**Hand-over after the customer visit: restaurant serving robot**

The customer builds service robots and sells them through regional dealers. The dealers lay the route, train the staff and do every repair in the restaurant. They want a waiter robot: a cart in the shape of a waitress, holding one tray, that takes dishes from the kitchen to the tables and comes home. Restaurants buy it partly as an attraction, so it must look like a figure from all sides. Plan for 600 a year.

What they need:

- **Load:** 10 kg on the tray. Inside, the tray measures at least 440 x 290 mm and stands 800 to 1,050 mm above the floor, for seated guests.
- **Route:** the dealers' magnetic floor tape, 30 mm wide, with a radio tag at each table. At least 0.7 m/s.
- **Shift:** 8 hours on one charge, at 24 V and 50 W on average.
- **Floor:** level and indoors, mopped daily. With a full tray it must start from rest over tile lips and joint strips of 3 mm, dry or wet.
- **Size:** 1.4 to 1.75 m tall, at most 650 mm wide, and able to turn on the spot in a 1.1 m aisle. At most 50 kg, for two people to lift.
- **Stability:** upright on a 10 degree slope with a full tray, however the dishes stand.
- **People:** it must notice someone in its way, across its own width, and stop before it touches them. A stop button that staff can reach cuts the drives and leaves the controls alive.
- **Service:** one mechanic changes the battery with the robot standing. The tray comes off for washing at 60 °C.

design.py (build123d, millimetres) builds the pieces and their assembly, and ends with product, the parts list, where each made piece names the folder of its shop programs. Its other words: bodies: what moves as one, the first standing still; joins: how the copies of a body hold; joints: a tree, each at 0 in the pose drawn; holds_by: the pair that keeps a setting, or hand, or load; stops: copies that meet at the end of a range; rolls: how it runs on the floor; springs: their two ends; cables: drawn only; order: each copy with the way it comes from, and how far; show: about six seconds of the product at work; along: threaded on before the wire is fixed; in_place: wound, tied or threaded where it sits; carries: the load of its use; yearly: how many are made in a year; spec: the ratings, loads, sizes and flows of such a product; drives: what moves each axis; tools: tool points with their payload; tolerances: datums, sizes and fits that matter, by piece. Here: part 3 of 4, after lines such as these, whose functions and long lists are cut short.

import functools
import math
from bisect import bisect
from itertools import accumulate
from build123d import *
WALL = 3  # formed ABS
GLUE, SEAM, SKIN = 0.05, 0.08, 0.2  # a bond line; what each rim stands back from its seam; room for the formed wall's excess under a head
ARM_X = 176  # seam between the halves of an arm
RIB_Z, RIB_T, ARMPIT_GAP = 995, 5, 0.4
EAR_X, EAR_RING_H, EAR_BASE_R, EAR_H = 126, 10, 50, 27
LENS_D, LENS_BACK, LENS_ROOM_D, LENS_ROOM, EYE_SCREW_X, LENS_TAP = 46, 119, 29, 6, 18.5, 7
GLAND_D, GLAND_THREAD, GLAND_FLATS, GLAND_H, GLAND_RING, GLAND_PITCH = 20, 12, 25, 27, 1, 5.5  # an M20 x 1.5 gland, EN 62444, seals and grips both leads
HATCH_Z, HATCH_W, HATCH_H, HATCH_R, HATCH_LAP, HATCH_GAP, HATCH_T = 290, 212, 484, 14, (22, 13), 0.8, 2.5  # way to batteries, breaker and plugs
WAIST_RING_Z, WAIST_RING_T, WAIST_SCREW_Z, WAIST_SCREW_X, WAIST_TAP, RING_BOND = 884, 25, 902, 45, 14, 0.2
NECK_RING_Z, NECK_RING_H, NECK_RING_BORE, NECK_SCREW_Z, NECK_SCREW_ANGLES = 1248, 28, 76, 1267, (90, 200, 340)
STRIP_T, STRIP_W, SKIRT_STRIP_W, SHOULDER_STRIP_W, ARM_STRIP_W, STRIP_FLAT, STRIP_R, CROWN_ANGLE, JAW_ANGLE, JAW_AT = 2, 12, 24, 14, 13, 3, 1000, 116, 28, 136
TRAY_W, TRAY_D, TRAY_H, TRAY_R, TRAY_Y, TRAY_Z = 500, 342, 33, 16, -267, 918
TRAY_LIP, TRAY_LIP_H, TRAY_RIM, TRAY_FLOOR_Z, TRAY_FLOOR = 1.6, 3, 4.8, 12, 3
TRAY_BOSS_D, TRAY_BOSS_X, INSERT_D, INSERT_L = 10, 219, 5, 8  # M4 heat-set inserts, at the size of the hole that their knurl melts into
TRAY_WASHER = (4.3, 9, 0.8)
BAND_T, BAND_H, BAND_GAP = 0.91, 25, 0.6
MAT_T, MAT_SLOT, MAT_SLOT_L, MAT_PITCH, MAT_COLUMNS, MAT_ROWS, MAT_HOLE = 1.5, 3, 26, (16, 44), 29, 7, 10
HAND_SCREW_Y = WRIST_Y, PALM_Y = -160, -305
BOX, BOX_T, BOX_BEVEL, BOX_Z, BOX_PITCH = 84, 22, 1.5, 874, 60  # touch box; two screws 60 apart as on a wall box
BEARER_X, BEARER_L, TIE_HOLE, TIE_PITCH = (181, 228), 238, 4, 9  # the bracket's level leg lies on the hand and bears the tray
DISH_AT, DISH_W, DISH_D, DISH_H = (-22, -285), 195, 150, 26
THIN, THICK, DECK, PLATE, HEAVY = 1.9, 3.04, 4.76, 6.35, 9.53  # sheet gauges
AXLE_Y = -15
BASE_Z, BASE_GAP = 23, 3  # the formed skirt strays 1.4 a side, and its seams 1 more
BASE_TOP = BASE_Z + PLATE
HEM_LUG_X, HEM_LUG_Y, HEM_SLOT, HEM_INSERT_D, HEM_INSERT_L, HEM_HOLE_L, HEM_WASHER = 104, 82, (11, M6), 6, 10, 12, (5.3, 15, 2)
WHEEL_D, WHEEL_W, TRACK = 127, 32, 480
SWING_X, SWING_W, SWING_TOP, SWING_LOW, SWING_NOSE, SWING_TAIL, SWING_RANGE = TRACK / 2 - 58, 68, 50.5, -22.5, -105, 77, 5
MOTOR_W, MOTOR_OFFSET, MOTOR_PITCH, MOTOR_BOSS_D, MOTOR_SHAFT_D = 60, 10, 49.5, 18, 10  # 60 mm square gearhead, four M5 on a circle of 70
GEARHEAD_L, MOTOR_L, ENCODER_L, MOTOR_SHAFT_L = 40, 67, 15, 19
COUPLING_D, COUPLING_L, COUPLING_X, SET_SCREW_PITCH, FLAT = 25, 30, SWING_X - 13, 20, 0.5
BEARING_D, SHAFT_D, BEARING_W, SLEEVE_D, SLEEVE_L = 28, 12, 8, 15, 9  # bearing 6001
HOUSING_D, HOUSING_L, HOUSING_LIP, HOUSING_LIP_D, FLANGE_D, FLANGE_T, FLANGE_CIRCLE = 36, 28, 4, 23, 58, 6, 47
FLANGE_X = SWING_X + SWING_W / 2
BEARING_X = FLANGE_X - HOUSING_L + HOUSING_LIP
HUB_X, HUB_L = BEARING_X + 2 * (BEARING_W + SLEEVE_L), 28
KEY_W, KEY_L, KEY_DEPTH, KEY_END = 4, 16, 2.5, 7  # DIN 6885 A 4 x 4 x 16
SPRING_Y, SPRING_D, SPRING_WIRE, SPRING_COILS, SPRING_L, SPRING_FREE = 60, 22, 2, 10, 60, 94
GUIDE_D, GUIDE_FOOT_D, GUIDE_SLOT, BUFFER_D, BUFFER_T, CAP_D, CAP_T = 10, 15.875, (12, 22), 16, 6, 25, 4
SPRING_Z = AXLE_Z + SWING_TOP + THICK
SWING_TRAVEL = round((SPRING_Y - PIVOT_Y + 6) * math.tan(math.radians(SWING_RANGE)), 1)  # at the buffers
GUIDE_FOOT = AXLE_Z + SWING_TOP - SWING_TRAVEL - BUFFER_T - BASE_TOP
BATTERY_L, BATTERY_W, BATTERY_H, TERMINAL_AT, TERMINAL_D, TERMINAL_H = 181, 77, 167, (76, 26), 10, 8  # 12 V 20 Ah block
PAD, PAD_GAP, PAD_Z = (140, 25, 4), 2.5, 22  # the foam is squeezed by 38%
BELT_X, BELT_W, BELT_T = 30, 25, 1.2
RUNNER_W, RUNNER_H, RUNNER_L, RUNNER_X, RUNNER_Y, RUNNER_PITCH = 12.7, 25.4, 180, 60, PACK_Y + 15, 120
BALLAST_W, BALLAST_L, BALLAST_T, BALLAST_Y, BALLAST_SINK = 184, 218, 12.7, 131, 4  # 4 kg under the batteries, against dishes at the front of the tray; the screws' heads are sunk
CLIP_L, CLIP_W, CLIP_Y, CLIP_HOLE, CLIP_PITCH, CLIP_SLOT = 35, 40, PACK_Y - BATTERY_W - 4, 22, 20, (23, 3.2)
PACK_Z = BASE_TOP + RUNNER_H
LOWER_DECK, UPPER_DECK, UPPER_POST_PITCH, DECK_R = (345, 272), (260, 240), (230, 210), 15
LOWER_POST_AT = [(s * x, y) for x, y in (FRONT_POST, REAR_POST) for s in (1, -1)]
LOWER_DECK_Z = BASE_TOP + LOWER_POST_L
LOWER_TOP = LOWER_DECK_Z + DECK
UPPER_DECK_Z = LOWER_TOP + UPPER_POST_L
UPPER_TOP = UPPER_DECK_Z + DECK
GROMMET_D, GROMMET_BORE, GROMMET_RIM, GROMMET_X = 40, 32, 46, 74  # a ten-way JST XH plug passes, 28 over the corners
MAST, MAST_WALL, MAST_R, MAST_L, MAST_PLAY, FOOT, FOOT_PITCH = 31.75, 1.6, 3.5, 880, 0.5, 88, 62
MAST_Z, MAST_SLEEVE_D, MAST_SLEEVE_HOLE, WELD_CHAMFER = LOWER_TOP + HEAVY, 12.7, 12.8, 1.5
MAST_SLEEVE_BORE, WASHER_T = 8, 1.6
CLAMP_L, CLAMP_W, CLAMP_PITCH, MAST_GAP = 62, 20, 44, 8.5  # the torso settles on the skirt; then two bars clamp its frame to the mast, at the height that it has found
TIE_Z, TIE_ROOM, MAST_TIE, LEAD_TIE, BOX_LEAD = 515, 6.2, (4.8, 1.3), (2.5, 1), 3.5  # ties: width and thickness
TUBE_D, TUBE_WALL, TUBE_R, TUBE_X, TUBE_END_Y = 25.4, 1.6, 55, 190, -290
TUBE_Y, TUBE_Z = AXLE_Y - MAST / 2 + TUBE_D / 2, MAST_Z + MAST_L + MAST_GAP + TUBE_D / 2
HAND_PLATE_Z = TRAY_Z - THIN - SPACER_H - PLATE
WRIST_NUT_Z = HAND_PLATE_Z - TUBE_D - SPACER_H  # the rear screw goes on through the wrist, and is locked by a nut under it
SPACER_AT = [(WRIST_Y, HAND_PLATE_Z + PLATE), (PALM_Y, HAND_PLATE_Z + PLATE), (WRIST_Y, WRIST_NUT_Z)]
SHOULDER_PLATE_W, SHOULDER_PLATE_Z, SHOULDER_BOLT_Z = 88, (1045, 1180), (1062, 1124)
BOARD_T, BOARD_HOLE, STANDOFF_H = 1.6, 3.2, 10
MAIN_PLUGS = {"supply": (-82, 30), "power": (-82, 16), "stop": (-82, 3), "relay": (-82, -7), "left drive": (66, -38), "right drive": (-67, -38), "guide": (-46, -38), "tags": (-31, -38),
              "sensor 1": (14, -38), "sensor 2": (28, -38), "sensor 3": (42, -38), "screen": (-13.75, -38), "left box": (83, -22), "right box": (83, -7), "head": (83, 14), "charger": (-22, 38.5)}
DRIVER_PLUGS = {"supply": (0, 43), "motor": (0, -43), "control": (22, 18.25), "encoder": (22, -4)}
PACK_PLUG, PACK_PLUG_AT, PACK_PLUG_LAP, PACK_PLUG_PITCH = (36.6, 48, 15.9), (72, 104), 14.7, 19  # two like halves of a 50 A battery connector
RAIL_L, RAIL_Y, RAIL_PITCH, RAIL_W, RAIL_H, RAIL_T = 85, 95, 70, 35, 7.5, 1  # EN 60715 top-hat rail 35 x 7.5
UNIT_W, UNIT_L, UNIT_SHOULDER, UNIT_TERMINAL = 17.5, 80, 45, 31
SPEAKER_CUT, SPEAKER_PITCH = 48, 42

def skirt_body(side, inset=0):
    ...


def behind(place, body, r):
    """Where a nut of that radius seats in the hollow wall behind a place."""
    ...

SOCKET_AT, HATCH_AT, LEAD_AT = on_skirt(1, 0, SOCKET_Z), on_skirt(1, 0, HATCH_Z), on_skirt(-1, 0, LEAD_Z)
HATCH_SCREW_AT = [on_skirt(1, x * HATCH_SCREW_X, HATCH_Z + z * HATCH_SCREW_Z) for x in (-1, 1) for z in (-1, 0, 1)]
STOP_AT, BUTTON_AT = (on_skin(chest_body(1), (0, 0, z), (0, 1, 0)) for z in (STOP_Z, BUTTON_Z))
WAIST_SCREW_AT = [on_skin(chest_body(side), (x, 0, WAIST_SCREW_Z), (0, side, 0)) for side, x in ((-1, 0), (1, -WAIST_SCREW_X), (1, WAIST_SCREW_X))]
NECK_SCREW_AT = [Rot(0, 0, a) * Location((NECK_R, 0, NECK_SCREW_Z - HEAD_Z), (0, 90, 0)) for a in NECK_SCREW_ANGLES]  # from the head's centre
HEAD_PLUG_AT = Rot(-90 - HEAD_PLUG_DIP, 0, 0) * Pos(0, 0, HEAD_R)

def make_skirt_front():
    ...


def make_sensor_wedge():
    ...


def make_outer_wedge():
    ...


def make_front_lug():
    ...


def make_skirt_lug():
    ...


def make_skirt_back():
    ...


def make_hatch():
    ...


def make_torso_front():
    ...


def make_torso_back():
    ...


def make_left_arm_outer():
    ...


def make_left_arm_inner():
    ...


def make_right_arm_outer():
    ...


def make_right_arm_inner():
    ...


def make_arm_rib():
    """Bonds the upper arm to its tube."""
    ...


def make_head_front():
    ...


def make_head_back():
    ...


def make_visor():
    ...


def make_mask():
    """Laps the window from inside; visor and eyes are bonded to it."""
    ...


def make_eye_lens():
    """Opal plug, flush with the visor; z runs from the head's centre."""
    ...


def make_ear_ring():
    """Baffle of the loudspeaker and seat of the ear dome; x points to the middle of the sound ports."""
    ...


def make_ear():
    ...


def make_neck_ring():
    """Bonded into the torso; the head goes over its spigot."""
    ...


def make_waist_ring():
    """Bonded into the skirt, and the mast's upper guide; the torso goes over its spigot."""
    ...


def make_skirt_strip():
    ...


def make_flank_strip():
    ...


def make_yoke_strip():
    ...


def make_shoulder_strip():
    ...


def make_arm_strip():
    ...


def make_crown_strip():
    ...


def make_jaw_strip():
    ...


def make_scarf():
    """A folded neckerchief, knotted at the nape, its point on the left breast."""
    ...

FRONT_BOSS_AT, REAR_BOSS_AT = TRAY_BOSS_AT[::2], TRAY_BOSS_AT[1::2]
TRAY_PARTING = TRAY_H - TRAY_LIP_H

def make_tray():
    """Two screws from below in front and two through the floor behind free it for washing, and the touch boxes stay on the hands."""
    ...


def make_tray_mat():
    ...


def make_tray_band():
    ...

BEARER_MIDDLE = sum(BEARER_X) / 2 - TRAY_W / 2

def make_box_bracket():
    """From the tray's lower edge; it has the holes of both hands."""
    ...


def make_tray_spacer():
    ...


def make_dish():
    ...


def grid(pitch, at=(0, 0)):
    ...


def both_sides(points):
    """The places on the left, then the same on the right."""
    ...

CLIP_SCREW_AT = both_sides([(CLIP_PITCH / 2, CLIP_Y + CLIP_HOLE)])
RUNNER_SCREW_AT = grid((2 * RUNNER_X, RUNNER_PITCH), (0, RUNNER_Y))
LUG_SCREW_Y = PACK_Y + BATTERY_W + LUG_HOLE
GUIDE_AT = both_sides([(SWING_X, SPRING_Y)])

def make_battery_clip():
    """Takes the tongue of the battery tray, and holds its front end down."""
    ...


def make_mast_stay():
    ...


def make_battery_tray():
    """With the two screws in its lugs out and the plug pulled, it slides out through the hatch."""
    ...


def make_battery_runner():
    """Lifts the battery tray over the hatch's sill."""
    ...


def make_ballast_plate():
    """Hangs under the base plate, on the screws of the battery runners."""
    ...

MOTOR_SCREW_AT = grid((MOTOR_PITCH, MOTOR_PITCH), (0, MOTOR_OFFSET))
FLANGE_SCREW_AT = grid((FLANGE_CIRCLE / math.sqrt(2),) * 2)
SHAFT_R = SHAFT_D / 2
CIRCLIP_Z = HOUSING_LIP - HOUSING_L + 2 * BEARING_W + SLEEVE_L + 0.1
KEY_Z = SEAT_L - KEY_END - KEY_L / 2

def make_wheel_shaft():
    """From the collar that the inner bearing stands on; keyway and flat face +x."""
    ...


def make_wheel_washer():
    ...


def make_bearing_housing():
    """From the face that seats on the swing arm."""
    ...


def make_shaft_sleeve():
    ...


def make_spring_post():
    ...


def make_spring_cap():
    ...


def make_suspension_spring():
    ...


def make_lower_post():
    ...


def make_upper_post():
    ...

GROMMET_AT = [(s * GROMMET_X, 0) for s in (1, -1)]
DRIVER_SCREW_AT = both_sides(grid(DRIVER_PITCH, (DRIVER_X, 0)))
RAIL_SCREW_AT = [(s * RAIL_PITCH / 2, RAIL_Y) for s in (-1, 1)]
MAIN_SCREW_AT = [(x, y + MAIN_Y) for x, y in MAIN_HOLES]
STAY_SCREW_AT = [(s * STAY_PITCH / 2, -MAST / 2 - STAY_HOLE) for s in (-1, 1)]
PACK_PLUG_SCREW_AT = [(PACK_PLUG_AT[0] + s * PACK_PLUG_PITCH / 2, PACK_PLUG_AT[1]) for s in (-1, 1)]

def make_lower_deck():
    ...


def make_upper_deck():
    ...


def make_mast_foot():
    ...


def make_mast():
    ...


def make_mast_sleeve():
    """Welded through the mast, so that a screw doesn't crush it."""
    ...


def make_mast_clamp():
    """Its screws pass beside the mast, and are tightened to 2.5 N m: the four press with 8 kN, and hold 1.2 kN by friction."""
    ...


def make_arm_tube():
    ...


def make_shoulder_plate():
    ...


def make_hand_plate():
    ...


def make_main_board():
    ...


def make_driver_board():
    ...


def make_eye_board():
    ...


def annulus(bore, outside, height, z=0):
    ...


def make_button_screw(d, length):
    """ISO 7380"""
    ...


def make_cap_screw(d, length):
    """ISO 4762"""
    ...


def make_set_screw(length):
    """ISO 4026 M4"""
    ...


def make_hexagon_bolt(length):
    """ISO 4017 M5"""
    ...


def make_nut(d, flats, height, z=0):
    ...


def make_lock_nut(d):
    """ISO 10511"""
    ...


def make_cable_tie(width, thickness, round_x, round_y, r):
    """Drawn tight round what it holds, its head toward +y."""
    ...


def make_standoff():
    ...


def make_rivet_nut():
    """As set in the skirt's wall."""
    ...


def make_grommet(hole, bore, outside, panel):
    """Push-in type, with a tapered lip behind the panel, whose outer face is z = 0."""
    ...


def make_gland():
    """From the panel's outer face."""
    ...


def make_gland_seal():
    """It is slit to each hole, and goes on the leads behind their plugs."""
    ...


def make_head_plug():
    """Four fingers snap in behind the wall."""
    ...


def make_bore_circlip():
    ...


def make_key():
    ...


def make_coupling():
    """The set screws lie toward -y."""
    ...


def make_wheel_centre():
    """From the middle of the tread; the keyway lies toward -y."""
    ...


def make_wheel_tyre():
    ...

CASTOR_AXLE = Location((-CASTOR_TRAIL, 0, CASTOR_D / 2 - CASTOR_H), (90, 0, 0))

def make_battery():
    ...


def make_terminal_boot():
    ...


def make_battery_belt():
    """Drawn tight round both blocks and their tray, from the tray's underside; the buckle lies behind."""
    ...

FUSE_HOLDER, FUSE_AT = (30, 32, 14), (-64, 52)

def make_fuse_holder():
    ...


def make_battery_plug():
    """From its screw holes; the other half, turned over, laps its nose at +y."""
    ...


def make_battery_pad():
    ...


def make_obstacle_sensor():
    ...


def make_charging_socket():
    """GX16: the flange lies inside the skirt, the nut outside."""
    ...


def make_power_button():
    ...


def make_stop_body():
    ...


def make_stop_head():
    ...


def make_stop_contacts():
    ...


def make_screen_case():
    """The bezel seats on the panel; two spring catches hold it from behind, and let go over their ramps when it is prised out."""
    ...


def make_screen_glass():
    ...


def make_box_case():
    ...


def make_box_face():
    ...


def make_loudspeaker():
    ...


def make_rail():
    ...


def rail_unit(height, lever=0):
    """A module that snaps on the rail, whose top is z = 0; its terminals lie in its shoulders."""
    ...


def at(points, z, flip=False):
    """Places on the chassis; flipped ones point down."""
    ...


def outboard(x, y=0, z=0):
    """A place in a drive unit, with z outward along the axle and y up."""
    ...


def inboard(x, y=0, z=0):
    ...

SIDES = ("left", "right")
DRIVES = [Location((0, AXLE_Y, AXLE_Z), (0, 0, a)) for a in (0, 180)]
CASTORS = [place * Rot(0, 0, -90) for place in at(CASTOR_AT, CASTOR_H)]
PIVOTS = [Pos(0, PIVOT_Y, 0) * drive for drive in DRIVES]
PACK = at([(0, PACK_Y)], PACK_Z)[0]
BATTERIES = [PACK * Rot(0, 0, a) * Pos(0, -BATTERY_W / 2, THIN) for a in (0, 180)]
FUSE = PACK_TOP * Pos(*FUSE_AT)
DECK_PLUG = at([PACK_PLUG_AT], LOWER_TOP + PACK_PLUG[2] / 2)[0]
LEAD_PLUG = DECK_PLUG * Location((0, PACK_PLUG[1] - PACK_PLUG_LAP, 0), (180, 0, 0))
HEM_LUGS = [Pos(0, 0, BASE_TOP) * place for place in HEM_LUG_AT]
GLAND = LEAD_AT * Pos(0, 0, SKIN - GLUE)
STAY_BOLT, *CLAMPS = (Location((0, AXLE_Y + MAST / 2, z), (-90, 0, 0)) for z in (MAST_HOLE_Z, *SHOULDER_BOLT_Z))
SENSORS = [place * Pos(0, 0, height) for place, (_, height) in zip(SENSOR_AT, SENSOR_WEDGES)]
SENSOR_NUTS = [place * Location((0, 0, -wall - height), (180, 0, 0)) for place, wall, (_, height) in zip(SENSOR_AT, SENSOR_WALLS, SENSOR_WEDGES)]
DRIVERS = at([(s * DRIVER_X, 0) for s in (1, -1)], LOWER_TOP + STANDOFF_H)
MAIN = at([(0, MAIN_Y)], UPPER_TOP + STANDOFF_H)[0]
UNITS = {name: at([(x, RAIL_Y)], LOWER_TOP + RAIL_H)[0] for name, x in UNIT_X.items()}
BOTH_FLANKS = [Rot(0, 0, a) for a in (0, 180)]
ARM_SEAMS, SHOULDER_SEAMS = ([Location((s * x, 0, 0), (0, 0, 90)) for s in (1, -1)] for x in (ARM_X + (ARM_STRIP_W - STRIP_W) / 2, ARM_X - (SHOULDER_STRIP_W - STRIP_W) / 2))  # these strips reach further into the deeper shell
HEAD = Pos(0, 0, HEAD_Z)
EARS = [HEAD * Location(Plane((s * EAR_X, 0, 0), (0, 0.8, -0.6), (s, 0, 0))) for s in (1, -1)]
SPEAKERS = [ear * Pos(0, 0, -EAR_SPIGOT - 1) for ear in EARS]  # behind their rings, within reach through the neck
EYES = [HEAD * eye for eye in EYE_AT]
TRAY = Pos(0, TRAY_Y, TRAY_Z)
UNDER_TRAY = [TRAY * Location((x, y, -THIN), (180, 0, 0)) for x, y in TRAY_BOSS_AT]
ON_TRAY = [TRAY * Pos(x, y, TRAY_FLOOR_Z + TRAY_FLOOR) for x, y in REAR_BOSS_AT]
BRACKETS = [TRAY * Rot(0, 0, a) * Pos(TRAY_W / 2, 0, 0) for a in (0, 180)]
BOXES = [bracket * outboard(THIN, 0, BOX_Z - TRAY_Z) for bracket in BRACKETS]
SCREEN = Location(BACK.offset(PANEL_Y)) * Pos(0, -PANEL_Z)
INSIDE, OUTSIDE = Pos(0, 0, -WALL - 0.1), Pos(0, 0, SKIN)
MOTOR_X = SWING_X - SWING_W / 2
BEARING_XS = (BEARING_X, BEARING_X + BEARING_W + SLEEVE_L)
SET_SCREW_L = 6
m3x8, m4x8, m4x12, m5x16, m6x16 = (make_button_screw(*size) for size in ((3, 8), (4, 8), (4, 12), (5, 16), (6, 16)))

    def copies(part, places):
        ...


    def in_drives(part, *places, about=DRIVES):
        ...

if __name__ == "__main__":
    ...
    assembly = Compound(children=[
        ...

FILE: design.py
        *in_drives(make_cap_screw(5, 50), *[inboard(MOTOR_X - GEARHEAD_L, *p) for p in MOTOR_SCREW_AT]),  # Motor screw
        *in_drives(make_lock_nut(5), *[outboard(MOTOR_X + THICK, *p) for p in MOTOR_SCREW_AT]),  # Motor nut
        *in_drives(make_coupling(), outboard(COUPLING_X)),  # Coupling
        *in_drives(make_set_screw(SET_SCREW_L), *[Location((COUPLING_X + s * SET_SCREW_PITCH / 2, 0, FLAT - d / 2 - SET_SCREW_L), (180, 0, 0))
                                                  for s, d in ((-1, MOTOR_SHAFT_D), (1, SHAFT_D))]),  # Coupling screw
        *in_drives(make_bearing_housing(), outboard(FLANGE_X)),  # Bearing housing
        *in_drives(make_button_screw(4, 16), *[outboard(FLANGE_X + FLANGE_T, *p) for p in FLANGE_SCREW_AT]),  # Housing screw
        *in_drives(make_lock_nut(4), *[inboard(FLANGE_X - THICK, *p) for p in FLANGE_SCREW_AT]),  # Housing nut
        *in_drives(annulus(17.3, BEARING_D, BEARING_W), *map(outboard, BEARING_XS)),  # Wheel bearing outer ring
        *in_drives(annulus(SHAFT_D, 17.1, BEARING_W), *map(outboard, BEARING_XS)),  # Wheel bearing inner ring
        *in_drives(make_bore_circlip(), outboard(FLANGE_X + CIRCLIP_Z)),  # Bore circlip
        *in_drives(make_wheel_shaft(), outboard(BEARING_X) * Rot(0, 0, -90)),  # Wheel shaft
        *in_drives(make_shaft_sleeve(), *[outboard(x + BEARING_W) for x in BEARING_XS]),  # Shaft sleeve
        *in_drives(make_key(), Location((BEARING_X + KEY_Z, 0, KEY_DEPTH - SHAFT_R), (180, 0, 0))),  # Wheel key
        *in_drives(make_wheel_centre(), outboard(TRACK / 2)),  # Wheel centre
        *in_drives(make_wheel_tyre(), outboard(TRACK / 2)),  # Wheel tyre
        *in_drives(make_wheel_washer(), outboard(HUB_X + HUB_L)),  # Wheel washer
        *in_drives(make_hexagon_bolt(16), outboard(HUB_X + HUB_L + THICK)),  # Wheel bolt
        *copies(make_spring_post(), at(GUIDE_AT, BASE_TOP)),  # Spring post
        *copies(annulus(GUIDE_D, BUFFER_D, BUFFER_T), at(GUIDE_AT, BASE_TOP + GUIDE_FOOT) + at(GUIDE_AT, SPRING_Z + SWING_TRAVEL)),  # Buffer
        *copies(make_suspension_spring(), at(GUIDE_AT, SPRING_Z)),  # Suspension spring
        *copies(make_spring_cap(), at(GUIDE_AT, SPRING_Z + SPRING_L)),  # Spring cap
        *copies(m6x16, at(GUIDE_AT, BASE_Z, True) + at(GUIDE_AT, SPRING_Z + SPRING_L + CAP_T)),  # Spring post screw
        *copies(make_battery_runner(), at(both_sides([(RUNNER_X, RUNNER_Y)]), BASE_TOP)),  # Battery runner
        *copies(make_ballast_plate(), at([(0, BALLAST_Y)], BASE_Z)),  # Ballast plate
        *copies(make_button_screw(6, 25), at(RUNNER_SCREW_AT, BASE_Z - BALLAST_T + BALLAST_SINK, True)),  # Runner screw
        Location((0, AXLE_Y + CLIP_Y, BASE_TOP), (0, 0, 90)) * make_battery_clip(),  # Battery clip-1
        *copies(make_button_screw(5, 8), at(CLIP_SCREW_AT, BASE_TOP + THIN)),  # Clip screw
        PACK * make_battery_tray(),  # Battery tray-1
        *copies(make_button_screw(6, 14), at(both_sides([(RUNNER_X, LUG_SCREW_Y)]), PACK_Z + THIN)),  # Battery screw
        *copies(make_battery(), BATTERIES),  # Battery
        *copies(make_battery_belt(), [PACK * Pos(s * BELT_X, 0, 0) for s in (1, -1)]),  # Battery belt
        *copies(make_battery_pad(), [PACK * Rot(0, 0, a) * outboard(BATTERY_L / 2 + PAD_GAP, 0, PAD_Z) for a in (0, 180)]),  # Battery pad
        *copies(make_terminal_boot(), [b * Pos(s * TERMINAL_AT[0], TERMINAL_AT[1], BATTERY_H) for b in BATTERIES for s in (-1, 1)]),  # Terminal boot
        FUSE * make_fuse_holder(),  # Fuse holder-1
        LEAD_PLUG * make_battery_plug(),  # Battery plug-1
        DECK_PLUG * make_battery_plug(),  # Battery socket-1
        *copies(make_button_screw(3, 20), at(PACK_PLUG_SCREW_AT, LOWER_TOP + PACK_PLUG[2])),  # Socket screw
        *copies(make_lower_post(), at(LOWER_POST_AT, BASE_TOP)),  # Lower post
        *copies(make_upper_post(), at(grid(UPPER_POST_PITCH), LOWER_TOP)),  # Upper post
        *copies(m6x16, at(LOWER_POST_AT, BASE_Z, True) + at(LOWER_POST_AT, LOWER_TOP)
                + at(grid(UPPER_POST_PITCH), LOWER_DECK_Z, True) + at(grid(UPPER_POST_PITCH), UPPER_TOP)),  # Post screw
        *copies(make_lower_deck(), at([(0, 0)], LOWER_DECK_Z)),  # Lower deck
        *copies(make_upper_deck(), at([(0, 0)], UPPER_DECK_Z)),  # Upper deck
        *copies(make_grommet(GROMMET_D, GROMMET_BORE, GROMMET_RIM, DECK), at(GROMMET_AT, LOWER_TOP) + at(GROMMET_AT, UPPER_TOP)),  # Deck grommet
        *copies(make_standoff(), at(DRIVER_SCREW_AT, LOWER_TOP) + at(MAIN_SCREW_AT, UPPER_TOP)),  # Standoff
        *copies(make_driver_board(), DRIVERS),  # Driver board
        MAIN * make_main_board(),  # Main board-1
        *copies(make_button_screw(3, 6), at(DRIVER_SCREW_AT, LOWER_TOP + STANDOFF_H + BOARD_T) + at(MAIN_SCREW_AT, UPPER_TOP + STANDOFF_H + BOARD_T)),  # Board screw
        *copies(make_rail(), at([(0, RAIL_Y)], LOWER_TOP)),  # Rail
        *copies(make_button_screw(4, 6), at(RAIL_SCREW_AT, LOWER_TOP + RAIL_T)),  # Rail screw
        UNITS["breaker"] * rail_unit(66, 9),  # Breaker-1
        UNITS["relay"] * rail_unit(62),  # Motor relay-1
        UNITS["block"] * rail_unit(48),  # Terminal block-1
        *copies(make_mast_foot(), at([(0, 0)], LOWER_TOP)),  # Mast foot
        *copies(make_mast(), at([(0, 0)], MAST_Z)),  # Mast
        STAY_BOLT * Pos(0, 0, -MAST) * make_mast_sleeve(),  # Mast sleeve-1
        *copies(make_button_screw(8, 14), at(grid((FOOT_PITCH, FOOT_PITCH)), LOWER_DECK_Z, True)),  # Foot screw
        Location((0, AXLE_Y - MAST / 2, UPPER_TOP), (0, 0, -90)) * make_mast_stay(),  # Mast stay-1
        *copies(m4x8, at(STAY_SCREW_AT, UPPER_TOP + THICK)),  # Stay screw
        STAY_BOLT * annulus(6.4, 12, WASHER_T),  # Mast washer-1
        STAY_BOLT * Pos(0, 0, WASHER_T) * make_cap_screw(6, 45),  # Stay bolt-1
        STAY_BOLT * Location((0, 0, -MAST - THICK), (180, 0, 0)) * make_lock_nut(6),  # Stay nut-1
        *copies(make_mast_clamp(), CLAMPS),  # Mast clamp
        *copies(make_cap_screw(6, 50), [p * Pos(s * CLAMP_PITCH / 2, 0, HEAVY) for p in CLAMPS for s in (-1, 1)]),  # Mast screw
        Pos(0, AXLE_Y + TIE_ROOM / 2, TIE_Z) * make_cable_tie(*MAST_TIE, MAST, MAST + TIE_ROOM, MAST_R),  # Cable tie-1
        make_skirt_front(),  # Skirt front-1
        make_skirt_back(),  # Skirt back-1
        *copies(make_skirt_strip(), BOTH_FLANKS),  # Skirt strip
        *copies(make_front_lug(), HEM_LUGS[:2]),  # Front lug
        *copies(make_skirt_lug(), HEM_LUGS[2:]),  # Skirt lug
        *copies(annulus(5, HEM_INSERT_D, HEM_INSERT_L, -HEM_INSERT_L), [lug * Rot(180, 0, 0) for lug in HEM_LUGS]),  # Lug insert
        *copies(annulus(*HEM_WASHER), [lug * Location((0, 0, -PLATE), (180, 0, 0)) for lug in HEM_LUGS]),  # Lug washer
        *copies(m5x16, [lug * Location((0, 0, -PLATE - HEM_WASHER[2]), (180, 0, 0)) for lug in HEM_LUGS]),  # Lug screw
        Pos(0, 0, WAIST_RING_Z) * make_waist_ring(),  # Waist ring-1
        *copies(make_sensor_wedge(), [SENSORS[1], SENSOR_NUTS[1]]),  # Sensor wedge
        *copies(make_outer_wedge(), SENSORS[::2] + SENSOR_NUTS[::2]),  # Outer wedge
        *copies(make_obstacle_sensor(), SENSORS),  # Obstacle sensor
        *copies(make_nut(18, 24, 4), SENSOR_NUTS),  # Obstacle sensor nut
        SOCKET_AT * make_charging_socket(),  # Charging socket-1
        SOCKET_AT * Pos(0, 0, SKIN - GLUE) * make_nut(16, 18, 2),  # Charging socket nut-1
        GLAND * make_gland(),  # Lead gland-1
        GLAND * make_gland_seal(),  # Lead gland seal-1
        GLAND * annulus(GLAND_D, GLAND_FLATS, GLAND_RING + 0.3, -0.3),  # Lead gland ring-1
        behind(LEAD_AT, skirt_body(-1, WALL), 15) * make_nut(GLAND_D, 26, 6, -6),  # Lead gland nut-1
        *copies(make_rivet_nut(), HATCH_SCREW_AT),  # Rivet nut
        HATCH_AT * make_hatch(),  # Hatch-1
        *copies(m4x12, [p * Pos(0, 0, HATCH_GAP + HATCH_T + SKIN - GLUE) for p in HATCH_SCREW_AT]),  # Hatch screw
        Pos(0, TUBE_Y, TUBE_Z) * make_arm_tube(),  # Arm tube-1
        Location((0, AXLE_Y - MAST / 2, SHOULDER_PLATE_Z[0]), (90, 0, 0)) * make_shoulder_plate(),  # Shoulder plate-1
        *copies(make_hand_plate(), [Pos(s * TUBE_X, sum(HAND_SCREW_Y) / 2, HAND_PLATE_Z) for s in (1, -1)]),  # Hand plate
        *copies(make_arm_rib(), [Location((s * ARM_X, 0, RIB_Z - s * RIB_T / 2), (0, 90 - 90 * s, 0)) for s in (1, -1)]),  # Arm rib
        make_torso_front(),  # Torso front-1
        make_torso_back(),  # Torso back-1
        *copies(make_flank_strip(), BOTH_FLANKS),  # Flank strip
        *copies(make_yoke_strip(), BOTH_FLANKS),  # Yoke strip
        *copies(make_shoulder_strip(), SHOULDER_SEAMS),  # Shoulder strip
        *copies(make_arm_strip(), ARM_SEAMS),  # Arm strip
        Pos(ARM_X, 0, 0) * make_left_arm_outer(),  # Left arm outer-1
        Pos(ARM_X, 0, 0) * make_left_arm_inner(),  # Left arm inner-1
        Pos(-ARM_X, 0, 0) * make_right_arm_outer(),  # Right arm outer-1
        Pos(-ARM_X, 0, 0) * make_right_arm_inner(),  # Right arm inner-1
        *copies(m5x16, [p * OUTSIDE for p in WAIST_SCREW_AT]),  # Waist screw
        STOP_AT * make_stop_body(),  # Emergency stop button body-1
        STOP_AT * make_stop_head(),  # Emergency stop button head-1
        STOP_AT * INSIDE * annulus(22, 29, 6, -6.1),  # Emergency stop button nut-1
        STOP_AT * make_stop_contacts(),  # Emergency stop button contacts-1
        BUTTON_AT * make_power_button(),  # Power button-1
        BUTTON_AT * INSIDE * make_nut(19, 22, 3, -3),  # Power button nut-1
        SCREEN * make_screen_case(),  # Touch screen case-1
        SCREEN * make_screen_glass(),  # Touch screen glass-1
        Pos(0, 0, NECK_RING_Z) * make_neck_ring(),  # Neck ring-1
        HEAD * make_head_front(),  # Head front-1
        HEAD * make_head_back(),  # Head back-1
        HEAD * HEAD_PLUG_AT * Pos(0, 0, SKIN - GLUE) * make_head_plug(),  # Head plug-1
        HEAD * make_crown_strip(),  # Crown strip-1
        *copies(make_jaw_strip(), [HEAD * Rot(0, s * JAW_AT, 0) for s in (1, -1)]),  # Jaw strip
        *copies(m4x12, [HEAD * p * Pos(0, 0, 1.5 * SKIN) for p in NECK_SCREW_AT]),  # Neck screw
        HEAD * make_mask(),  # Mask-1
        HEAD * make_visor(),  # Visor-1
        *copies(make_eye_lens(), EYES),  # Eye lens
        *copies(make_eye_board(), [eye * Pos(0, 0, LENS_BACK - BOARD_T) for eye in EYES]),  # Eye board
        *copies(m3x8, [eye * Location((s * EYE_SCREW_X, 0, LENS_BACK - BOARD_T), (180, 0, 0)) for eye in EYES for s in (-1, 1)]),  # Eye screw
        *copies(make_ear_ring(), EARS),  # Ear ring
        *copies(make_loudspeaker(), SPEAKERS),  # Loudspeaker
        *copies(m3x8, [speaker * Location((x, y, 0), (180, 0, 0)) for speaker in SPEAKERS for x, y in grid((SPEAKER_PITCH, SPEAKER_PITCH))]),  # Loudspeaker screw
        *copies(make_ear(), [ear * Pos(0, 0, EAR_RING_H) for ear in EARS]),  # Ear
        make_scarf(),  # Scarf-1
        TRAY * make_tray(),  # Tray-1
        TRAY * Pos(0, 0, TRAY_FLOOR_Z + TRAY_FLOOR) * make_tray_mat(),  # Tray mat-1
        *copies(make_tray_band(), [TRAY * Location((0, 0, TRAY_PARTING - BAND_H / 2 - GLUE), (a, 0, 0)) for a in (90, -90)]),  # Tray band
        *copies(make_tray_spacer(), [Pos(s * TUBE_X, y, z) for y, z in SPACER_AT for s in (1, -1)]),  # Tray spacer
        *copies(annulus(4, INSERT_D, INSERT_L, -INSERT_L), [TRAY * Location((x, y, 0), (180, 0, 0)) for x, y in FRONT_BOSS_AT]),  # Tray insert
        *copies(annulus(*TRAY_WASHER), UNDER_TRAY + ON_TRAY),  # Tray washer
        *copies(make_button_screw(4, 10), [place * Pos(0, 0, TRAY_WASHER[2]) for place in UNDER_TRAY[::2]]),  # Tray screw
        *copies(make_button_screw(4, 25), [place * Pos(0, 0, TRAY_WASHER[2]) for place in ON_TRAY]),  # Tray bolt
        *copies(make_lock_nut(4), [place * Pos(0, 0, TRAY_WASHER[2]) for place in UNDER_TRAY[1::2]]),  # Tray nut
        *copies(make_box_bracket(), BRACKETS),  # Box bracket
        *copies(make_button_screw(5, 25), [Pos(s * TUBE_X, PALM_Y, TRAY_Z) for s in (1, -1)]),  # Palm screw
        *copies(make_hexagon_bolt(70), [Pos(s * TUBE_X, WRIST_Y, TRAY_Z) for s in (1, -1)]),  # Wrist screw
        *copies(make_lock_nut(5), [Location((s * TUBE_X, WRIST_Y, WRIST_NUT_Z), (180, 0, 0)) for s in (1, -1)]),  # Wrist nut
        *copies(make_cable_tie(*LEAD_TIE, TIE_PITCH - LEAD_TIE[1], THIN + BOX_LEAD, 1), [b * outboard(BEARER_MIDDLE, 0, -(THIN + BOX_LEAD) / 2) * Rot(0, 0, 180) for b in BRACKETS]),  # Lead tie
        *copies(make_box_case(), BOXES),  # Touch box case
        *copies(make_box_face(), BOXES),  # Touch box face
        *copies(m4x8, [box * Location((s * BOX_PITCH / 2, 0, -THIN), (180, 0, 0)) for box in BOXES for s in (-1, 1)]),  # Box screw
        Pos(*DISH_AT, TRAY_Z + TRAY_FLOOR_Z + TRAY_FLOOR + MAT_T) * make_dish(),  # Dish-1
    ])


# ================================================================ the product
def made(piece, material, finish, **more):
    return {piece: {"folder": piece.lower().replace(" ", "_"), "material": material, "finish": finish, **more}}


def unit(name, material, finish, grams, **more):
    return {"bought": name, "material": material, "finish": finish, "grams": grams, **more}


def thread(d, pitch, start, end, male=False):
    return {"male": male, "d": d, "pitch": pitch, "from": start, "to": end}


def named(piece, count, first=1):
    return [f"{piece}-{k}" for k in range(first, first + count)]


def own(piece, side, count=1):
    """The copies of one drive unit, eye or ear."""
    return named(piece, count, side * count + 1)


def point(place, x=0, y=0, z=0):
    return [round(v, 3) for v in (place * Pos(x, y, z)).position]


def heading(place, way=(0, 0, 1)):
    return [round(v, 5) for v in (place * Pos(*way)).position - place.position]


def put(copies, way=(0, 0, 1), travel=40):
    return {"put": [copies] if isinstance(copies, str) else copies, "from": list(way), "travel": travel}


def put_each(piece, places, travel, first=1, way=(0, 0, 1)):
    return [put(f"{piece}-{k}", heading(place, way), travel) for k, place in enumerate(places, first)]


def cable(d, *points, finish="black rubber"):
    """Points on the frame, or (body, point); the cable runs smoothly through them."""
    stops = [p if isinstance(p[0], str) else ("frame", p) for p in points]
    spots = [Vector(p) for _, p in stops]
    ways = [((spots[min(k + 1, len(spots) - 1)] - p).normalized() if k < len(spots) - 1 else Vector()) + ((p - spots[k - 1]).normalized() if k else Vector()) for k, p in enumerate(spots)]
    return {"d": d, "finish": finish, "through": [[body, list(p), [round(v, 3) for v in way.normalized()]] for (body, p), way in zip(stops, ways)]}


def main_plug(name, rise=0):
    return point(MAIN, *MAIN_PLUGS[name], BOARD_T + rise)


def driver_plug(side, name, rise=0):
    return point(DRIVERS[side], *DRIVER_PLUGS[name], BOARD_T + rise)


def terminal(name, end, rise=0, x=0):
    return point(UNITS[name], x, end * UNIT_TERMINAL, UNIT_SHOULDER + rise)


def pole(battery, end, rise=0):
    return point(BATTERIES[battery], end * TERMINAL_AT[0], TERMINAL_AT[1], BATTERY_H + rise)


def socket_pole(end, out=0):
    return point(DECK_PLUG, end * PACK_PLUG[0] / 4, -PACK_PLUG[1] / 2 - out)


def plug_pole(end, out=0):
    return point(LEAD_PLUG, end * PACK_PLUG[0] / 4, -PACK_PLUG[1] / 2 - out)


def fuse_end(end, out=0):
    return point(FUSE, end * (FUSE_HOLDER[0] / 2 + out), 0, FUSE_HOLDER[2] / 2)


def leaving(plug, *args, rise=22):
    """A cable's end, and the way straight out of it."""
    return plug(*args), plug(*args, rise)


def arriving(plug, *args, rise=22):
    return leaving(plug, *args, rise=rise)[::-1]


def chassis(x, y, z):
    return [x, y + AXLE_Y, z]


def by_the_deck(x, y, rise):
    return chassis(x, y, LOWER_TOP + rise)


SWING_ARMS = ("Left swing arm-1", "Right swing arm-1")


def drive_steps(k):
    out = heading(DRIVES[k], (1, 0, 0))
    back = [-v for v in out]
    bearings = [[f"Wheel bearing {r} ring-{2 * k + n}" for r in ("outer", "inner")] for n in (1, 2)]
    return [{"group": f"{SIDES[k]} bearings", "steps": [
                put(own("Bearing housing", k)), put(bearings[0], out), put(f"Shaft sleeve-{2 * k + 1}", out), put(bearings[1], out),
                put(own("Bore circlip", k), out), put(own("Wheel shaft", k), back, 90)]},
            {"group": f"{SIDES[k]} drive", "steps": [
                put(SWING_ARMS[k]), put(f"Pivot bush-{2 * k + 1}", out, 12), put(f"Pivot bush-{2 * k + 2}", back, 12),
                put(own("Gear motor", k) + own("Gear motor shaft", k), back), put(own("Motor screw", k, 4), back, 60),
                {"put": own("Motor nut", k, 4), "path": [[12 * v for v in out], [0, 0, -70]]},
                {"put": own("Coupling", k), "path": [[20 * v for v in out], [0, 0, -60]]},
                put(f"@{SIDES[k]} bearings", out, 60), put(own("Housing screw", k, 4), out, 20),
                *[{"put": named("Housing nut", 2, 4 * k + n), "path": [[12 * v for v in back], heading(DRIVES[k], (0, way, 0))]} for n, way in ((1, -110), (3, 110))],
                put(own("Coupling screw", k, 2), (0, 0, -1), 30),
                put(f"Shaft sleeve-{2 * k + 2}", out, 60), put(own("Wheel key", k), (0, 0, -1), 40),
                put(own("Wheel centre", k) + own("Wheel tyre", k), out, 60), put(own("Wheel washer", k), out, 25), put(own("Wheel bolt", k), out, 25)]},
            put(f"@{SIDES[k]} drive", travel=200), put(own("Pivot pin", k), out, 90), put(own("Pivot clip", k), travel=70)]


def motor_leads(k):
    s, arm = 1 - 2 * k, f"{SIDES[k]} swing arm"
    tail = MOTOR_X - GEARHEAD_L - MOTOR_L
    top = MOTOR_OFFSET + MOTOR_W / 2
    return [cable(5, (arm, point(DRIVES[k], tail + 14, -6 * s, top - 0.6)), (arm, point(DRIVES[k], tail + 14, -6 * s, top + 20)), by_the_deck(s * 52, -20, -80),
                  by_the_deck(s * (GROMMET_X - 2), -3, -27), by_the_deck(s * (GROMMET_X - 2), -3, 20), by_the_deck(s * 96, -28, 52), *arriving(driver_plug, k, "motor")),
            cable(4, (arm, point(DRIVES[k], tail - 7, 0, MOTOR_OFFSET + 22)), (arm, point(DRIVES[k], tail - 7, 0, top + 22)), by_the_deck(s * 44, 12, -70),
                  by_the_deck(s * (GROMMET_X + 3), 3, -27), by_the_deck(s * (GROMMET_X + 3), 3, 24), by_the_deck(s * 104, -2, 58),
                  *arriving(driver_plug, k, "encoder", rise=30), finish="grey rubber")]


def through_the_tie(lane):
    return [chassis(lane, (MAST + TIE_ROOM) / 2 + y, TIE_Z + z) for y, z in ((3, -24), (0, 0), (1, 24))]


def up_the_mast(lane, x, y):
    """Through the tie and the waist ring."""
    return *through_the_tie(lane), chassis((lane + x) / 2, 24, 700), [x, y, WAIST_RING_Z - 30], [x, y, WAIST_RING_Z + WAIST_RING_T + 15]

def drip_loop(name):
    """From a plug at the main board's left edge, down beside the board and up toward the mast."""
    x, y, _ = main_plug(name)
    return *leaving(main_plug, name, rise=18), *([x + out, y, UPPER_TOP + z] for out, z in ((12, 42), (24, 30), (24, 17), (36, 5), (48, 17), (46, 52), (0, 80), (-56, 88)))


def over_the_front(x, y=-158):
    """Down past the front edges of both decks."""
    return chassis(x, -45, UPPER_TOP + 62), chassis(x, -120, UPPER_TOP + 34), chassis(x, y, UPPER_TOP - 25)


WHITE, BLUE, ZINC = "white paint", "#0f4fa8 paint", "zinc steel"
STEEL, FREE_CUTTING, ALUMINIUM, STAINLESS = "mild steel S235", "free-cutting steel 11SMnPb30", "aluminium 6061-T6", "stainless steel 304"
MOTOR = "brushed DC gear motor 24 V 25 W, 60 mm spur gearbox 25:1 with 10 mm shaft, 120 rpm, 1.5 N m, gears good for 6 N m, Hall encoder, suppression capacitors"
CASTOR = "light swivel castor, top plate 60 x 60, 75 x 25 rubber, offset 24, 60 kg"
WHEEL = "drive wheel 127 x 32, rubber tread, bore 12 with keyway"
STOP = "emergency stop, mushroom head 30, for a 22 mm hole, twist to release, 1 NC contact 6 A"
BUTTON = "latching power button with lit ring, for a 19 mm hole, 24 V 5 A"
SOCKET = "charging socket GX16, 3 pins, 7 A"
CONNECTOR = "battery connector pair, 2 poles, keyed and shrouded, 50 A"
SENSOR = "ultrasonic obstacle sensor M18, 12 V 20 mA, beam of 40 degrees, sees from 0.07 to 1 m, trigger input, NPN echo output"  # its blind zone ends 130 short of the tray's edge
CABLE_GLAND = "cable gland M20 x 1.5, long thread, with a slit seal for two leads of 3.5, sealing ring and locknut, IP66"
TOUCH = "touch button in an 84 mm case, 12 V 20 mA"
DISPLAY = "8 inch touch screen, 3.3 V serial port, 12 V 4 W"
TUBE_STEEL, SHEET_ALUMINIUM, ANODISED = "structural steel S355", "aluminium 5052-H32", "black anodised aluminium"
# screws in tapped metal, and the couplings' set screws, go in with medium thread lock
STANDARD = {"Castor screw": "ISO7380 M6x14", "Bracket screw": "ISO7380 M6x10", "Battery screw": "ISO7380 M6x14", "Spring post screw": "ISO7380 M6x16", "Post screw": "ISO7380 M6x16",
            "Runner screw": "ISO7380 M6x25", "Clip screw": "ISO7380 M5x8", "Lug screw": "ISO7380 M5x16", "Waist screw": "ISO7380 M5x16", "Foot screw": "ISO7380 M8x14",
            "Palm screw": "ISO7380 M5x25", "Wrist screw": "ISO4017 M5x70", "Tray screw": "ISO7380 M4x10", "Tray washer": "ISO7089 M4", "Tray insert": "INSERT M4x8",
            "Tray bolt": "ISO7380 M4x25", "Tray nut": "ISO10511 M4", "Lug insert": "INSERT M5x10",
            "Sensor screw": "ISO7380 M4x12", "Hatch screw": "ISO7380 M4x12", "Neck screw": "ISO7380 M4x12", "Housing screw": "ISO7380 M4x16", "Rail screw": "ISO7380 M4x6",
            "Stay screw": "ISO7380 M4x8", "Box screw": "ISO7380 M4x8", "Board screw": "ISO7380 M3x6", "Eye screw": "ISO7380 M3x8", "Loudspeaker screw": "ISO7380 M3x8",
            "Socket screw": "ISO7380 M3x20", "Motor screw": "ISO4762 M5x50", "Mast screw": "ISO4762 M6x50", "Stay bolt": "ISO4762 M6x45", "Coupling screw": "ISO4026 M4x6",
            "Wheel bolt": "ISO4017 M5x16", "Castor nut": "ISO10511 M6", "Stay nut": "ISO10511 M6", "Motor nut": "ISO10511 M5", "Wrist nut": "ISO10511 M5", "Housing nut": "ISO10511 M4",
            "Mast washer": "ISO7089 M6", "Pivot clip": "DIN6799 8", "Pivot dowel": "ISO2338 4x10", "Wheel bearing outer ring": "BEARING 6001", "Wheel bearing inner ring": "BEARING 6001"}
MODULES = ("Breaker", "Motor relay", "Terminal block")
STRIPS = ("Skirt strip", "Flank strip", "Yoke strip", "Shoulder strip", "Arm strip", "Crown strip", "Jaw strip")
FRONT_WEDGES, INNER_WEDGES = ("Outer wedge-1", "Sensor wedge-1", "Outer wedge-2"), ("Outer wedge-3", "Sensor wedge-2", "Outer wedge-4")
LUGS = named("Front lug", 2) + named("Skirt lug", 6)
BELOW, FRONT, BEHIND = (0, 0, -1), (0, -1, 0), (0, 1, 0)

product = {
    "name": "Restaurant waiter serving robot",
    "yearly": 600,
    "pieces": {
        **made("Skirt front", "ABS", BLUE), **made("Skirt back", "ABS", WHITE), **made("Hatch", "ABS", WHITE),
        **made("Torso front", "ABS", WHITE), **made("Torso back", "ABS", WHITE),
        **made("Left arm outer", "ABS", WHITE), **made("Left arm inner", "ABS", WHITE), **made("Right arm outer", "ABS", WHITE), **made("Right arm inner", "ABS", WHITE),
        **made("Head front", "ABS", WHITE), **made("Head back", "ABS", WHITE), **made("Ear", "ABS", WHITE), **made("Ear ring", "ABS", BLUE),
        **made("Visor", "acrylic", "#08080a plastic"), **made("Mask", "ABS", "black plastic"), **made("Eye lens", "acrylic", "#eaf6ff plastic"),
        **made("Arm rib", "ABS", "white plastic"), **made("Waist ring", "ABS", "white plastic"), **made("Neck ring", "ABS", "white plastic"),
        **{name: piece for strip in STRIPS for name, piece in made(strip, "ABS", "white plastic").items()},
        **made("Front lug", "ABS", "white plastic"), **made("Skirt lug", "ABS", "white plastic"), **made("Sensor wedge", "ABS", "black plastic"), **made("Outer wedge", "ABS", "black plastic"),
        **made("Tray", "ABS", "black plastic"), **made("Tray mat", "rubber", "black rubber"), **made("Tray band", STAINLESS, "stainless steel"),
        **made("Box bracket", STAINLESS, "stainless steel"), **made("Tray spacer", ALUMINIUM, "aluminium"),
        **made("Base plate", ALUMINIUM, ANODISED), **made("Ballast plate", STEEL, ZINC), **made("Castor bracket", STEEL, ZINC),
        **made("Battery tray", SHEET_ALUMINIUM, "aluminium"), **made("Battery runner", ALUMINIUM, "aluminium"), **made("Battery clip", STEEL, ZINC),
        **made("Pivot bracket", STEEL, ZINC), **made("Left swing arm", STEEL, ZINC), **made("Right swing arm", STEEL, ZINC),
        **made("Pivot pin", STAINLESS, "stainless steel"), **made("Wheel shaft", "steel C45", "blackened steel"), **made("Wheel washer", STEEL, ZINC),
        **made("Bearing housing", ALUMINIUM, "aluminium"), **made("Shaft sleeve", FREE_CUTTING, "blackened steel"), **made("Spring post", FREE_CUTTING, ZINC),
        **made("Spring cap", ALUMINIUM, "aluminium"), **made("Suspension spring", "spring steel", "blackened steel"),
        **made("Lower post", ALUMINIUM, "aluminium"), **made("Upper post", ALUMINIUM, "aluminium"), **made("Lower deck", ALUMINIUM, ANODISED), **made("Upper deck", ALUMINIUM, ANODISED),
        **made("Mast foot", STEEL, "grey paint"), **made("Mast", STEEL, "grey paint"), **made("Mast sleeve", STEEL, "grey paint"), **made("Mast stay", STEEL, ZINC),
        **made("Arm tube", TUBE_STEEL, "grey paint"), **made("Shoulder plate", STEEL, "grey paint"), **made("Hand plate", STEEL, "grey paint"), **made("Mast clamp", STEEL, ZINC),
        **made("Main board", "FR4", "green"), **made("Driver board", "FR4", "green"), **made("Eye board", "FR4", "green"),
        **{name: {"bought": size} for name, size in STANDARD.items()},
        "Gear motor": unit(MOTOR, "aluminium", "dark grey paint", 1150), "Gear motor shaft": unit(MOTOR, "steel", "bright steel", 15),
        "Coupling": unit("jaw coupling 25 x 30, bores 10 and 12, set screws, 5 N m", "aluminium", "aluminium", 30,
                         threads=[thread(4, 0.7, [0, -COUPLING_D / 2, s * SET_SCREW_PITCH / 2], [0, -d / 2, s * SET_SCREW_PITCH / 2]) for s, d in ((-1, MOTOR_SHAFT_D), (1, SHAFT_D))]),
        "Wheel centre": unit(WHEEL, "aluminium", "aluminium", 215), "Wheel tyre": unit(WHEEL, "rubber", "black rubber", 170),
        "Wheel key": unit("parallel key DIN6885 A 4 x 4 x 16, steel C45", "steel C45", "bright steel", 1.9),
        "Bore circlip": unit("bore circlip DIN 472 28 x 1.2, groove 29.4 x 1.3", "spring steel", "blackened spring steel", 1.8, flexible=True),
        "Pivot bush": unit("flanged plain bush 10 x 12 x 7, flange 18, plastic", "filled pa6 with solid lubricant", "dark grey plastic", 0.56),
        "Buffer": unit("rubber buffer washer 16 x 10 x 6", "rubber", "black rubber", 0.9),
        "Castor plate": unit(CASTOR, ZINC, ZINC, 86), "Castor fork": unit(CASTOR, ZINC, ZINC, 125), "Castor wheel": unit(CASTOR, "rubber", "grey", 85),
        "Battery": unit("sealed lead-acid battery 12 V 20 Ah, 181 x 77 x 167", "ABS", "dark grey plastic", 6000),
        "Battery pad": unit("self-adhesive foam tape 25 x 4, 140 long", "foam", "black foam", 2),
        "Battery belt": unit("lashing strap 25 x 800 with cam buckle, polyester webbing, 1250 N", "fabric", "black fabric", 50),
        "Terminal boot": unit("push-on rubber cover for a battery terminal", "rubber", "red rubber", 1.2),
        "Battery socket": unit(CONNECTOR, "PC", "red plastic", 32), "Battery plug": unit(CONNECTOR, "PC", "red plastic", 32),
        "Guide sensor": unit("magnetic tape guide sensor 165 mm, 12 V 60 mA, RS-232", "aluminium", "aluminium", 80),
        "Tag reader": unit("RFID floor tag reader, 12 V 50 mA, RS-232", "ABS", "black plastic", 40),
        "Obstacle sensor": unit(SENSOR, "ABS", "black plastic", 22, threads=[thread(18, 1, [0, 0, -38], [0, 0, 0], True)]),
        "Obstacle sensor nut": unit(SENSOR, "pa6", "black plastic", 2, threads=[thread(18, 1, [0, 0, 0], [0, 0, 4])]),
        "Charging socket": unit(SOCKET, "zinc alloy, nickel plated", "nickel", 12, threads=[thread(16, 1, [0, 0, -WALL], [0, 0, 11.5 - WALL], True)]),
        "Charging socket nut": unit(SOCKET, "brass, nickel plated", "nickel", 1.4, threads=[thread(16, 1, [0, 0, 0], [0, 0, 2])]),
        "Emergency stop button body": unit(STOP, "pa6", "yellow plastic", 14, threads=[thread(22, 1.5, [0, 0, -13], [0, 0, -0.5], True)]),
        "Emergency stop button head": unit(STOP, "pa6", "red plastic", 9), "Emergency stop button contacts": unit(STOP, "pa6", "grey plastic", 17),
        "Emergency stop button nut": unit(STOP, "pa6", "grey plastic", 4, threads=[thread(22, 1.5, [0, 0, -6.1], [0, 0, -0.1])]),
        "Power button": unit(BUTTON, "stainless steel", "stainless steel", 22, threads=[thread(19, 1, [0, 0, -22], [0, 0, 0], True)]),
        "Power button nut": unit(BUTTON, "brass, nickel plated", "nickel", 3, threads=[thread(19, 1, [0, 0, -3], [0, 0, 0])]),
        "Touch screen case": unit(DISPLAY, "ABS", "light grey plastic", 420), "Touch screen glass": unit(DISPLAY, "glass", "#10141c plastic", 80),
        "Touch box case": unit(TOUCH, "aluminium", "aluminium", 95, threads=[thread(4, 0.7, [s * BOX_PITCH / 2, 0, 0], [s * BOX_PITCH / 2, 0, 9]) for s in (-1, 1)]),
        "Touch box face": unit(TOUCH, "acrylic", "black plastic", 15),
        "Loudspeaker": unit("loudspeaker 52 x 52 x 32, 8 ohm, 3 W", ZINC, "black", 105),
        "Rail": unit("top-hat rail EN 60715 35 x 7.5, 85 long", ZINC, ZINC, 28),
        "Fuse holder": unit("in-line fuse holder with 15 A blade fuse, 32 V DC, breaks 1000 A", "pa6", "black plastic", 15),
        "Breaker": unit("rail circuit breaker C10, 10 A, 48 V DC", "pa6", "white plastic", 110),
        "Motor relay": unit("rail power relay 16 A, coil 24 V 0.5 W", "pa6", "blue plastic", 65),
        "Terminal block": unit("rail distribution terminal block, 2 poles, 32 A", "pa6", "grey plastic", 45),
        "Standoff": unit("board standoff M3, 10 high, with a stud of 6", "brass", "brass", 2.2,
                         threads=[thread(3, 0.5, [0, 0, -6], [0, 0, 0], True), thread(3, 0.5, [0, 0, STANDOFF_H - 6], [0, 0, STANDOFF_H])]),
        "Rivet nut": unit("rivet nut M4 for a 3 mm wall", ZINC, ZINC, 1.3, threads=[thread(4, 0.7, [0, 0, -9], [0, 0, -4])]),
        "Deck grommet": unit("push-in rubber grommet for a 40 mm hole, bore 32, 5 mm panel", "rubber", "black rubber", 6.5),
        "Cable tie": unit("cable tie 4.8 x 200, nylon, 220 N", "pa6", "black plastic", 1.2, flexible=True),
        "Lead tie": unit("cable tie 2.5 x 100, nylon, 80 N", "pa6", "black plastic", 0.2, flexible=True),
        "Lead gland": unit(CABLE_GLAND, "pa6", "black plastic", 11, threads=[thread(GLAND_D, 1.5, [0, 0, -GLAND_THREAD], [0, 0, 0], True)]),
        "Lead gland nut": unit(CABLE_GLAND, "pa6", "black plastic", 2, threads=[thread(GLAND_D, 1.5, [0, 0, -6], [0, 0, 0])]),
        "Lead gland seal": unit(CABLE_GLAND, "rubber NBR", "black rubber", 3.5), "Lead gland ring": unit(CABLE_GLAND, "rubber NBR", "black rubber", 0.3),
        "Head plug": unit("hole plug 10 mm, domed head 13, panel 0.8 to 3.2", "pa66", "black plastic", 0.44),
        "Lug washer": unit("heavy washer DIN 7349 M5, 15 x 2, zinc steel", "mild steel", ZINC, 2.4),
        "Scarf": unit("neckerchief 450 x 450, polyester", "fabric", "#d83c84 fabric", 20),
        "Dish": unit("porcelain dish 195 x 150", "porcelain", "white", 280, prop=True),
    },
    "bodies": {
        "frame": [],
        **{f"{side} swing arm": [SWING_ARMS[k]] + [c for piece, n in (("Pivot bush", 2), ("Gear motor", 1), ("Motor screw", 4), ("Motor nut", 4), ("Bearing housing", 1), ("Housing screw", 4), ("Housing nut", 4),
                                                    ("Wheel bearing outer ring", 2), ("Bore circlip", 1)) for c in own(piece, k, n)] for k, side in enumerate(SIDES)},
        **{f"{side} wheel": [c for piece, n in (("Wheel shaft", 1), ("Gear motor shaft", 1), ("Coupling", 1), ("Coupling screw", 2), ("Wheel bearing inner ring", 2), ("Shaft sleeve", 2),
                                                ("Wheel key", 1), ("Wheel centre", 1), ("Wheel tyre", 1), ("Wheel washer", 1), ("Wheel bolt", 1)) for c in own(piece, k, n)] for k, side in enumerate(SIDES)},
        **{f"castor {part} {k}": [f"Castor {part}-{k}"] for k in range(1, 5) for part in ("fork", "wheel")},
        "stop button": ["Emergency stop button head-1"],
    },
    "joins": [
        # ABS is bonded with gap-filling methacrylate, steel is bonded in with elastic polyurethane
        *[[a + "-1", b + "-1", "glue"] for a, b in (
            ("Skirt front", "Skirt back"), ("Waist ring", "Skirt front"), ("Waist ring", "Skirt back"),
            ("Torso front", "Torso back"), ("Neck ring", "Torso front"), ("Neck ring", "Torso back"), ("Left arm outer", "Left arm inner"), ("Right arm outer", "Right arm inner"),
            ("Left arm outer", "Torso front"), ("Left arm outer", "Torso back"), ("Right arm outer", "Torso front"), ("Right arm outer", "Torso back"),
            ("Head front", "Head back"), ("Mask", "Head front"), ("Visor", "Mask"))],
        *[[copy, f"{shell} {half}-1", "glue"] for strip, count, shell in (("Skirt", 2, "Skirt"), ("Flank", 2, "Torso"), ("Yoke", 2, "Torso"), ("Shoulder", 2, "Torso"), ("Crown", 1, "Head"), ("Jaw", 2, "Head"))
          for copy in named(f"{strip} strip", count) for half in ("front", "back")],
        *[[f"{strip} strip-{k}", f"{side} arm {half}-1", "glue"] for k, side in ((1, "Left"), (2, "Right")) for strip, half in (("Shoulder", "outer"), ("Arm", "outer"), ("Arm", "inner"))],
        *[[wedge, "Skirt front-1", "glue"] for wedge in FRONT_WEDGES],  # they keep the aim; those inside go on with the nuts, which clamp them
        *[[lug, "Skirt back-1" if place.position.Y > 0 else "Skirt front-1", "glue"] for lug, place in zip(LUGS, HEM_LUGS)],
        *[[f"Arm rib-{k}", other, "glue"] for k, side in ((1, "Left"), (2, "Right")) for other in ("Arm tube-1", f"{side} arm outer-1", f"{side} arm inner-1")],
        *[[f"{a}-{k}", b.format(k), "glue"] for k in (1, 2) for a, b in (("Eye lens", "Mask-1"), ("Ear ring", "Head front-1"), ("Ear ring", "Head back-1"), ("Ear", "Ear ring-{}"), ("Tray band", "Tray-1"))],
        *[[f"{soft}-{k + n}", f"{seat}-{k}", "glue"] for k in (1, 2) for soft, n, seat in (("Buffer", 0, "Spring post"), ("Buffer", 2, "Spring cap"))],
        *[[pad, "Battery tray-1", "glue"] for pad in named("Battery pad", 2)],
        *[[belt, held, "tie"] for belt in named("Battery belt", 2) for held in ("Battery tray-1", *named("Battery", 2))],
        *[[boot, f"Battery-{k + 1}", "press"] for k in (0, 1) for boot in own("Terminal boot", k, 2)],
        ["Fuse holder-1", "Battery-2", "rests"],  # it hangs in the short link between the blocks
        *[["Mast-1", other, "weld"] for other in ("Mast foot-1", "Mast sleeve-1")],  # MIG; the sleeve's welds are ground flush
        *[[plate, "Arm tube-1", "weld"] for plate in ("Shoulder plate-1", *named("Hand plate", 2))],
        *[[bush, SWING_ARMS[k], "press"] for k in (0, 1) for bush in own("Pivot bush", k, 2)],
        *[[dowel, "Base plate-1", "press"] for dowel in named("Pivot dowel", 4)],
        *[[insert, "Tray-1", "press"] for insert in named("Tray insert", 2)], *[[f"Lug insert-{k}", lug, "press"] for k, lug in enumerate(LUGS, 1)],  # set hot
        *[[nut, "Skirt back-1", "crimp"] for nut in named("Rivet nut", len(HATCH_SCREW_AT))],
        *[[f"{module}-1", "Rail-1", "snap"] for module in MODULES],
        ["Touch screen case-1", "Torso back-1", "snap"], ["Head plug-1", "Head back-1", "snap"],
        ["Scarf-1", "Torso front-1", "rests"], ["Scarf-1", "Torso back-1", "rests"],  # it is knotted round the neck
        ["Cable tie-1", "Mast-1", "tie"], *[[f"Lead tie-{k}", f"Box bracket-{k}", "tie"] for k in (1, 2)],
        ["Tray mat-1", "Tray-1", "rests"], ["Dish-1", "Tray mat-1", "rests"],
    ],
    "joints": [
        *[{"name": f"{side} suspension", "type": "hinge", "on": "frame", "moves": f"{side} swing arm", "at": point(pivot, SWING_X), "axis": [-1, 0, 0],
           "range": [-SWING_RANGE, SWING_RANGE], "holds_by": "load"} for side, pivot in zip(SIDES, PIVOTS)],
        *[{"name": f"{side} wheel", "type": "hinge", "on": f"{side} swing arm", "moves": f"{side} wheel", "at": point(drive, TRACK / 2), "axis": [1, 0, 0]} for side, drive in zip(SIDES, DRIVES)],
        *[{"name": f"castor swivel {k}", "type": "hinge", "on": "frame", "moves": f"castor fork {k}", "at": point(castor), "axis": [0, 0, 1]} for k, castor in enumerate(CASTORS, 1)],
        *[{"name": f"castor wheel {k}", "type": "hinge", "on": f"castor fork {k}", "moves": f"castor wheel {k}", "at": point(castor * CASTOR_AXLE), "axis": [1, 0, 0]} for k, castor in enumerate(CASTORS, 1)],
        {"name": "stop button", "type": "slide", "on": "frame", "moves": "stop button", "at": point(STOP_AT, z=39), "axis": heading(STOP_AT, BELOW), "range": [0, 5]},  # it latches and is twisted free
    ],
    "stops": [{"joint": f"{side} suspension", "at": way * SWING_RANGE, "between": [SWING_ARMS[k], f"Buffer-{k + n}"]} for k, side in enumerate(SIDES) for way, n in ((1, 1), (-1, 3))],
    # the springs put half of the loaded robot's weight on the drive wheels; they are soft, so that a wheel still grips in a dip and the castors stay down over a bump
    "springs": [{"copy": f"Suspension spring-{k + 1}", "from": [f"{side} swing arm", chassis(*GUIDE_AT[k], SPRING_Z)], "to": ["frame", chassis(*GUIDE_AT[k], SPRING_Z + SPRING_L)]} for k, side in enumerate(SIDES)],
    # 25 W at 3000 rpm, through 25:1 at 75%, give 1.5 N m at 1.6 A and 4 N m at 4.3 A; 120 rpm on a wheel of 127 is 0.8 m/s; both wheels pull 47 N, and 126 N at the peak
    # the controller, which reads each motor's current, keeps to 2.4 A (70 N) under way, and gives the peak only for a second, while the wheels stand or creep, to start the castors over an edge
    # by the encoders it speeds up at 0.3 m/s2 and slows at 1 m/s2 at most, which keeps all four castors down
    "drives": [{"joint": f"{side} wheel", "by": own("Gear motor", k) + own("Gear motor shaft", k), "rated": 1.5, "peak": 4, "speed": 720} for k, side in enumerate(SIDES)],
    "tools": [{"on": "Tray-1", "at": point(TRAY, z=TRAY_FLOOR_Z + TRAY_FLOOR), "payload_kg": 10}],
    "rolls": {"along": list(FRONT), "wheels": [[f"{side} wheel", f"Wheel tyre-{k}"] for k, side in enumerate(SIDES, 1)] + [[f"castor wheel {k}", f"Castor wheel-{k}"] for k in range(1, 5)]},
    "carries": [{"on": ["Tray-1"], "newtons": 100}],
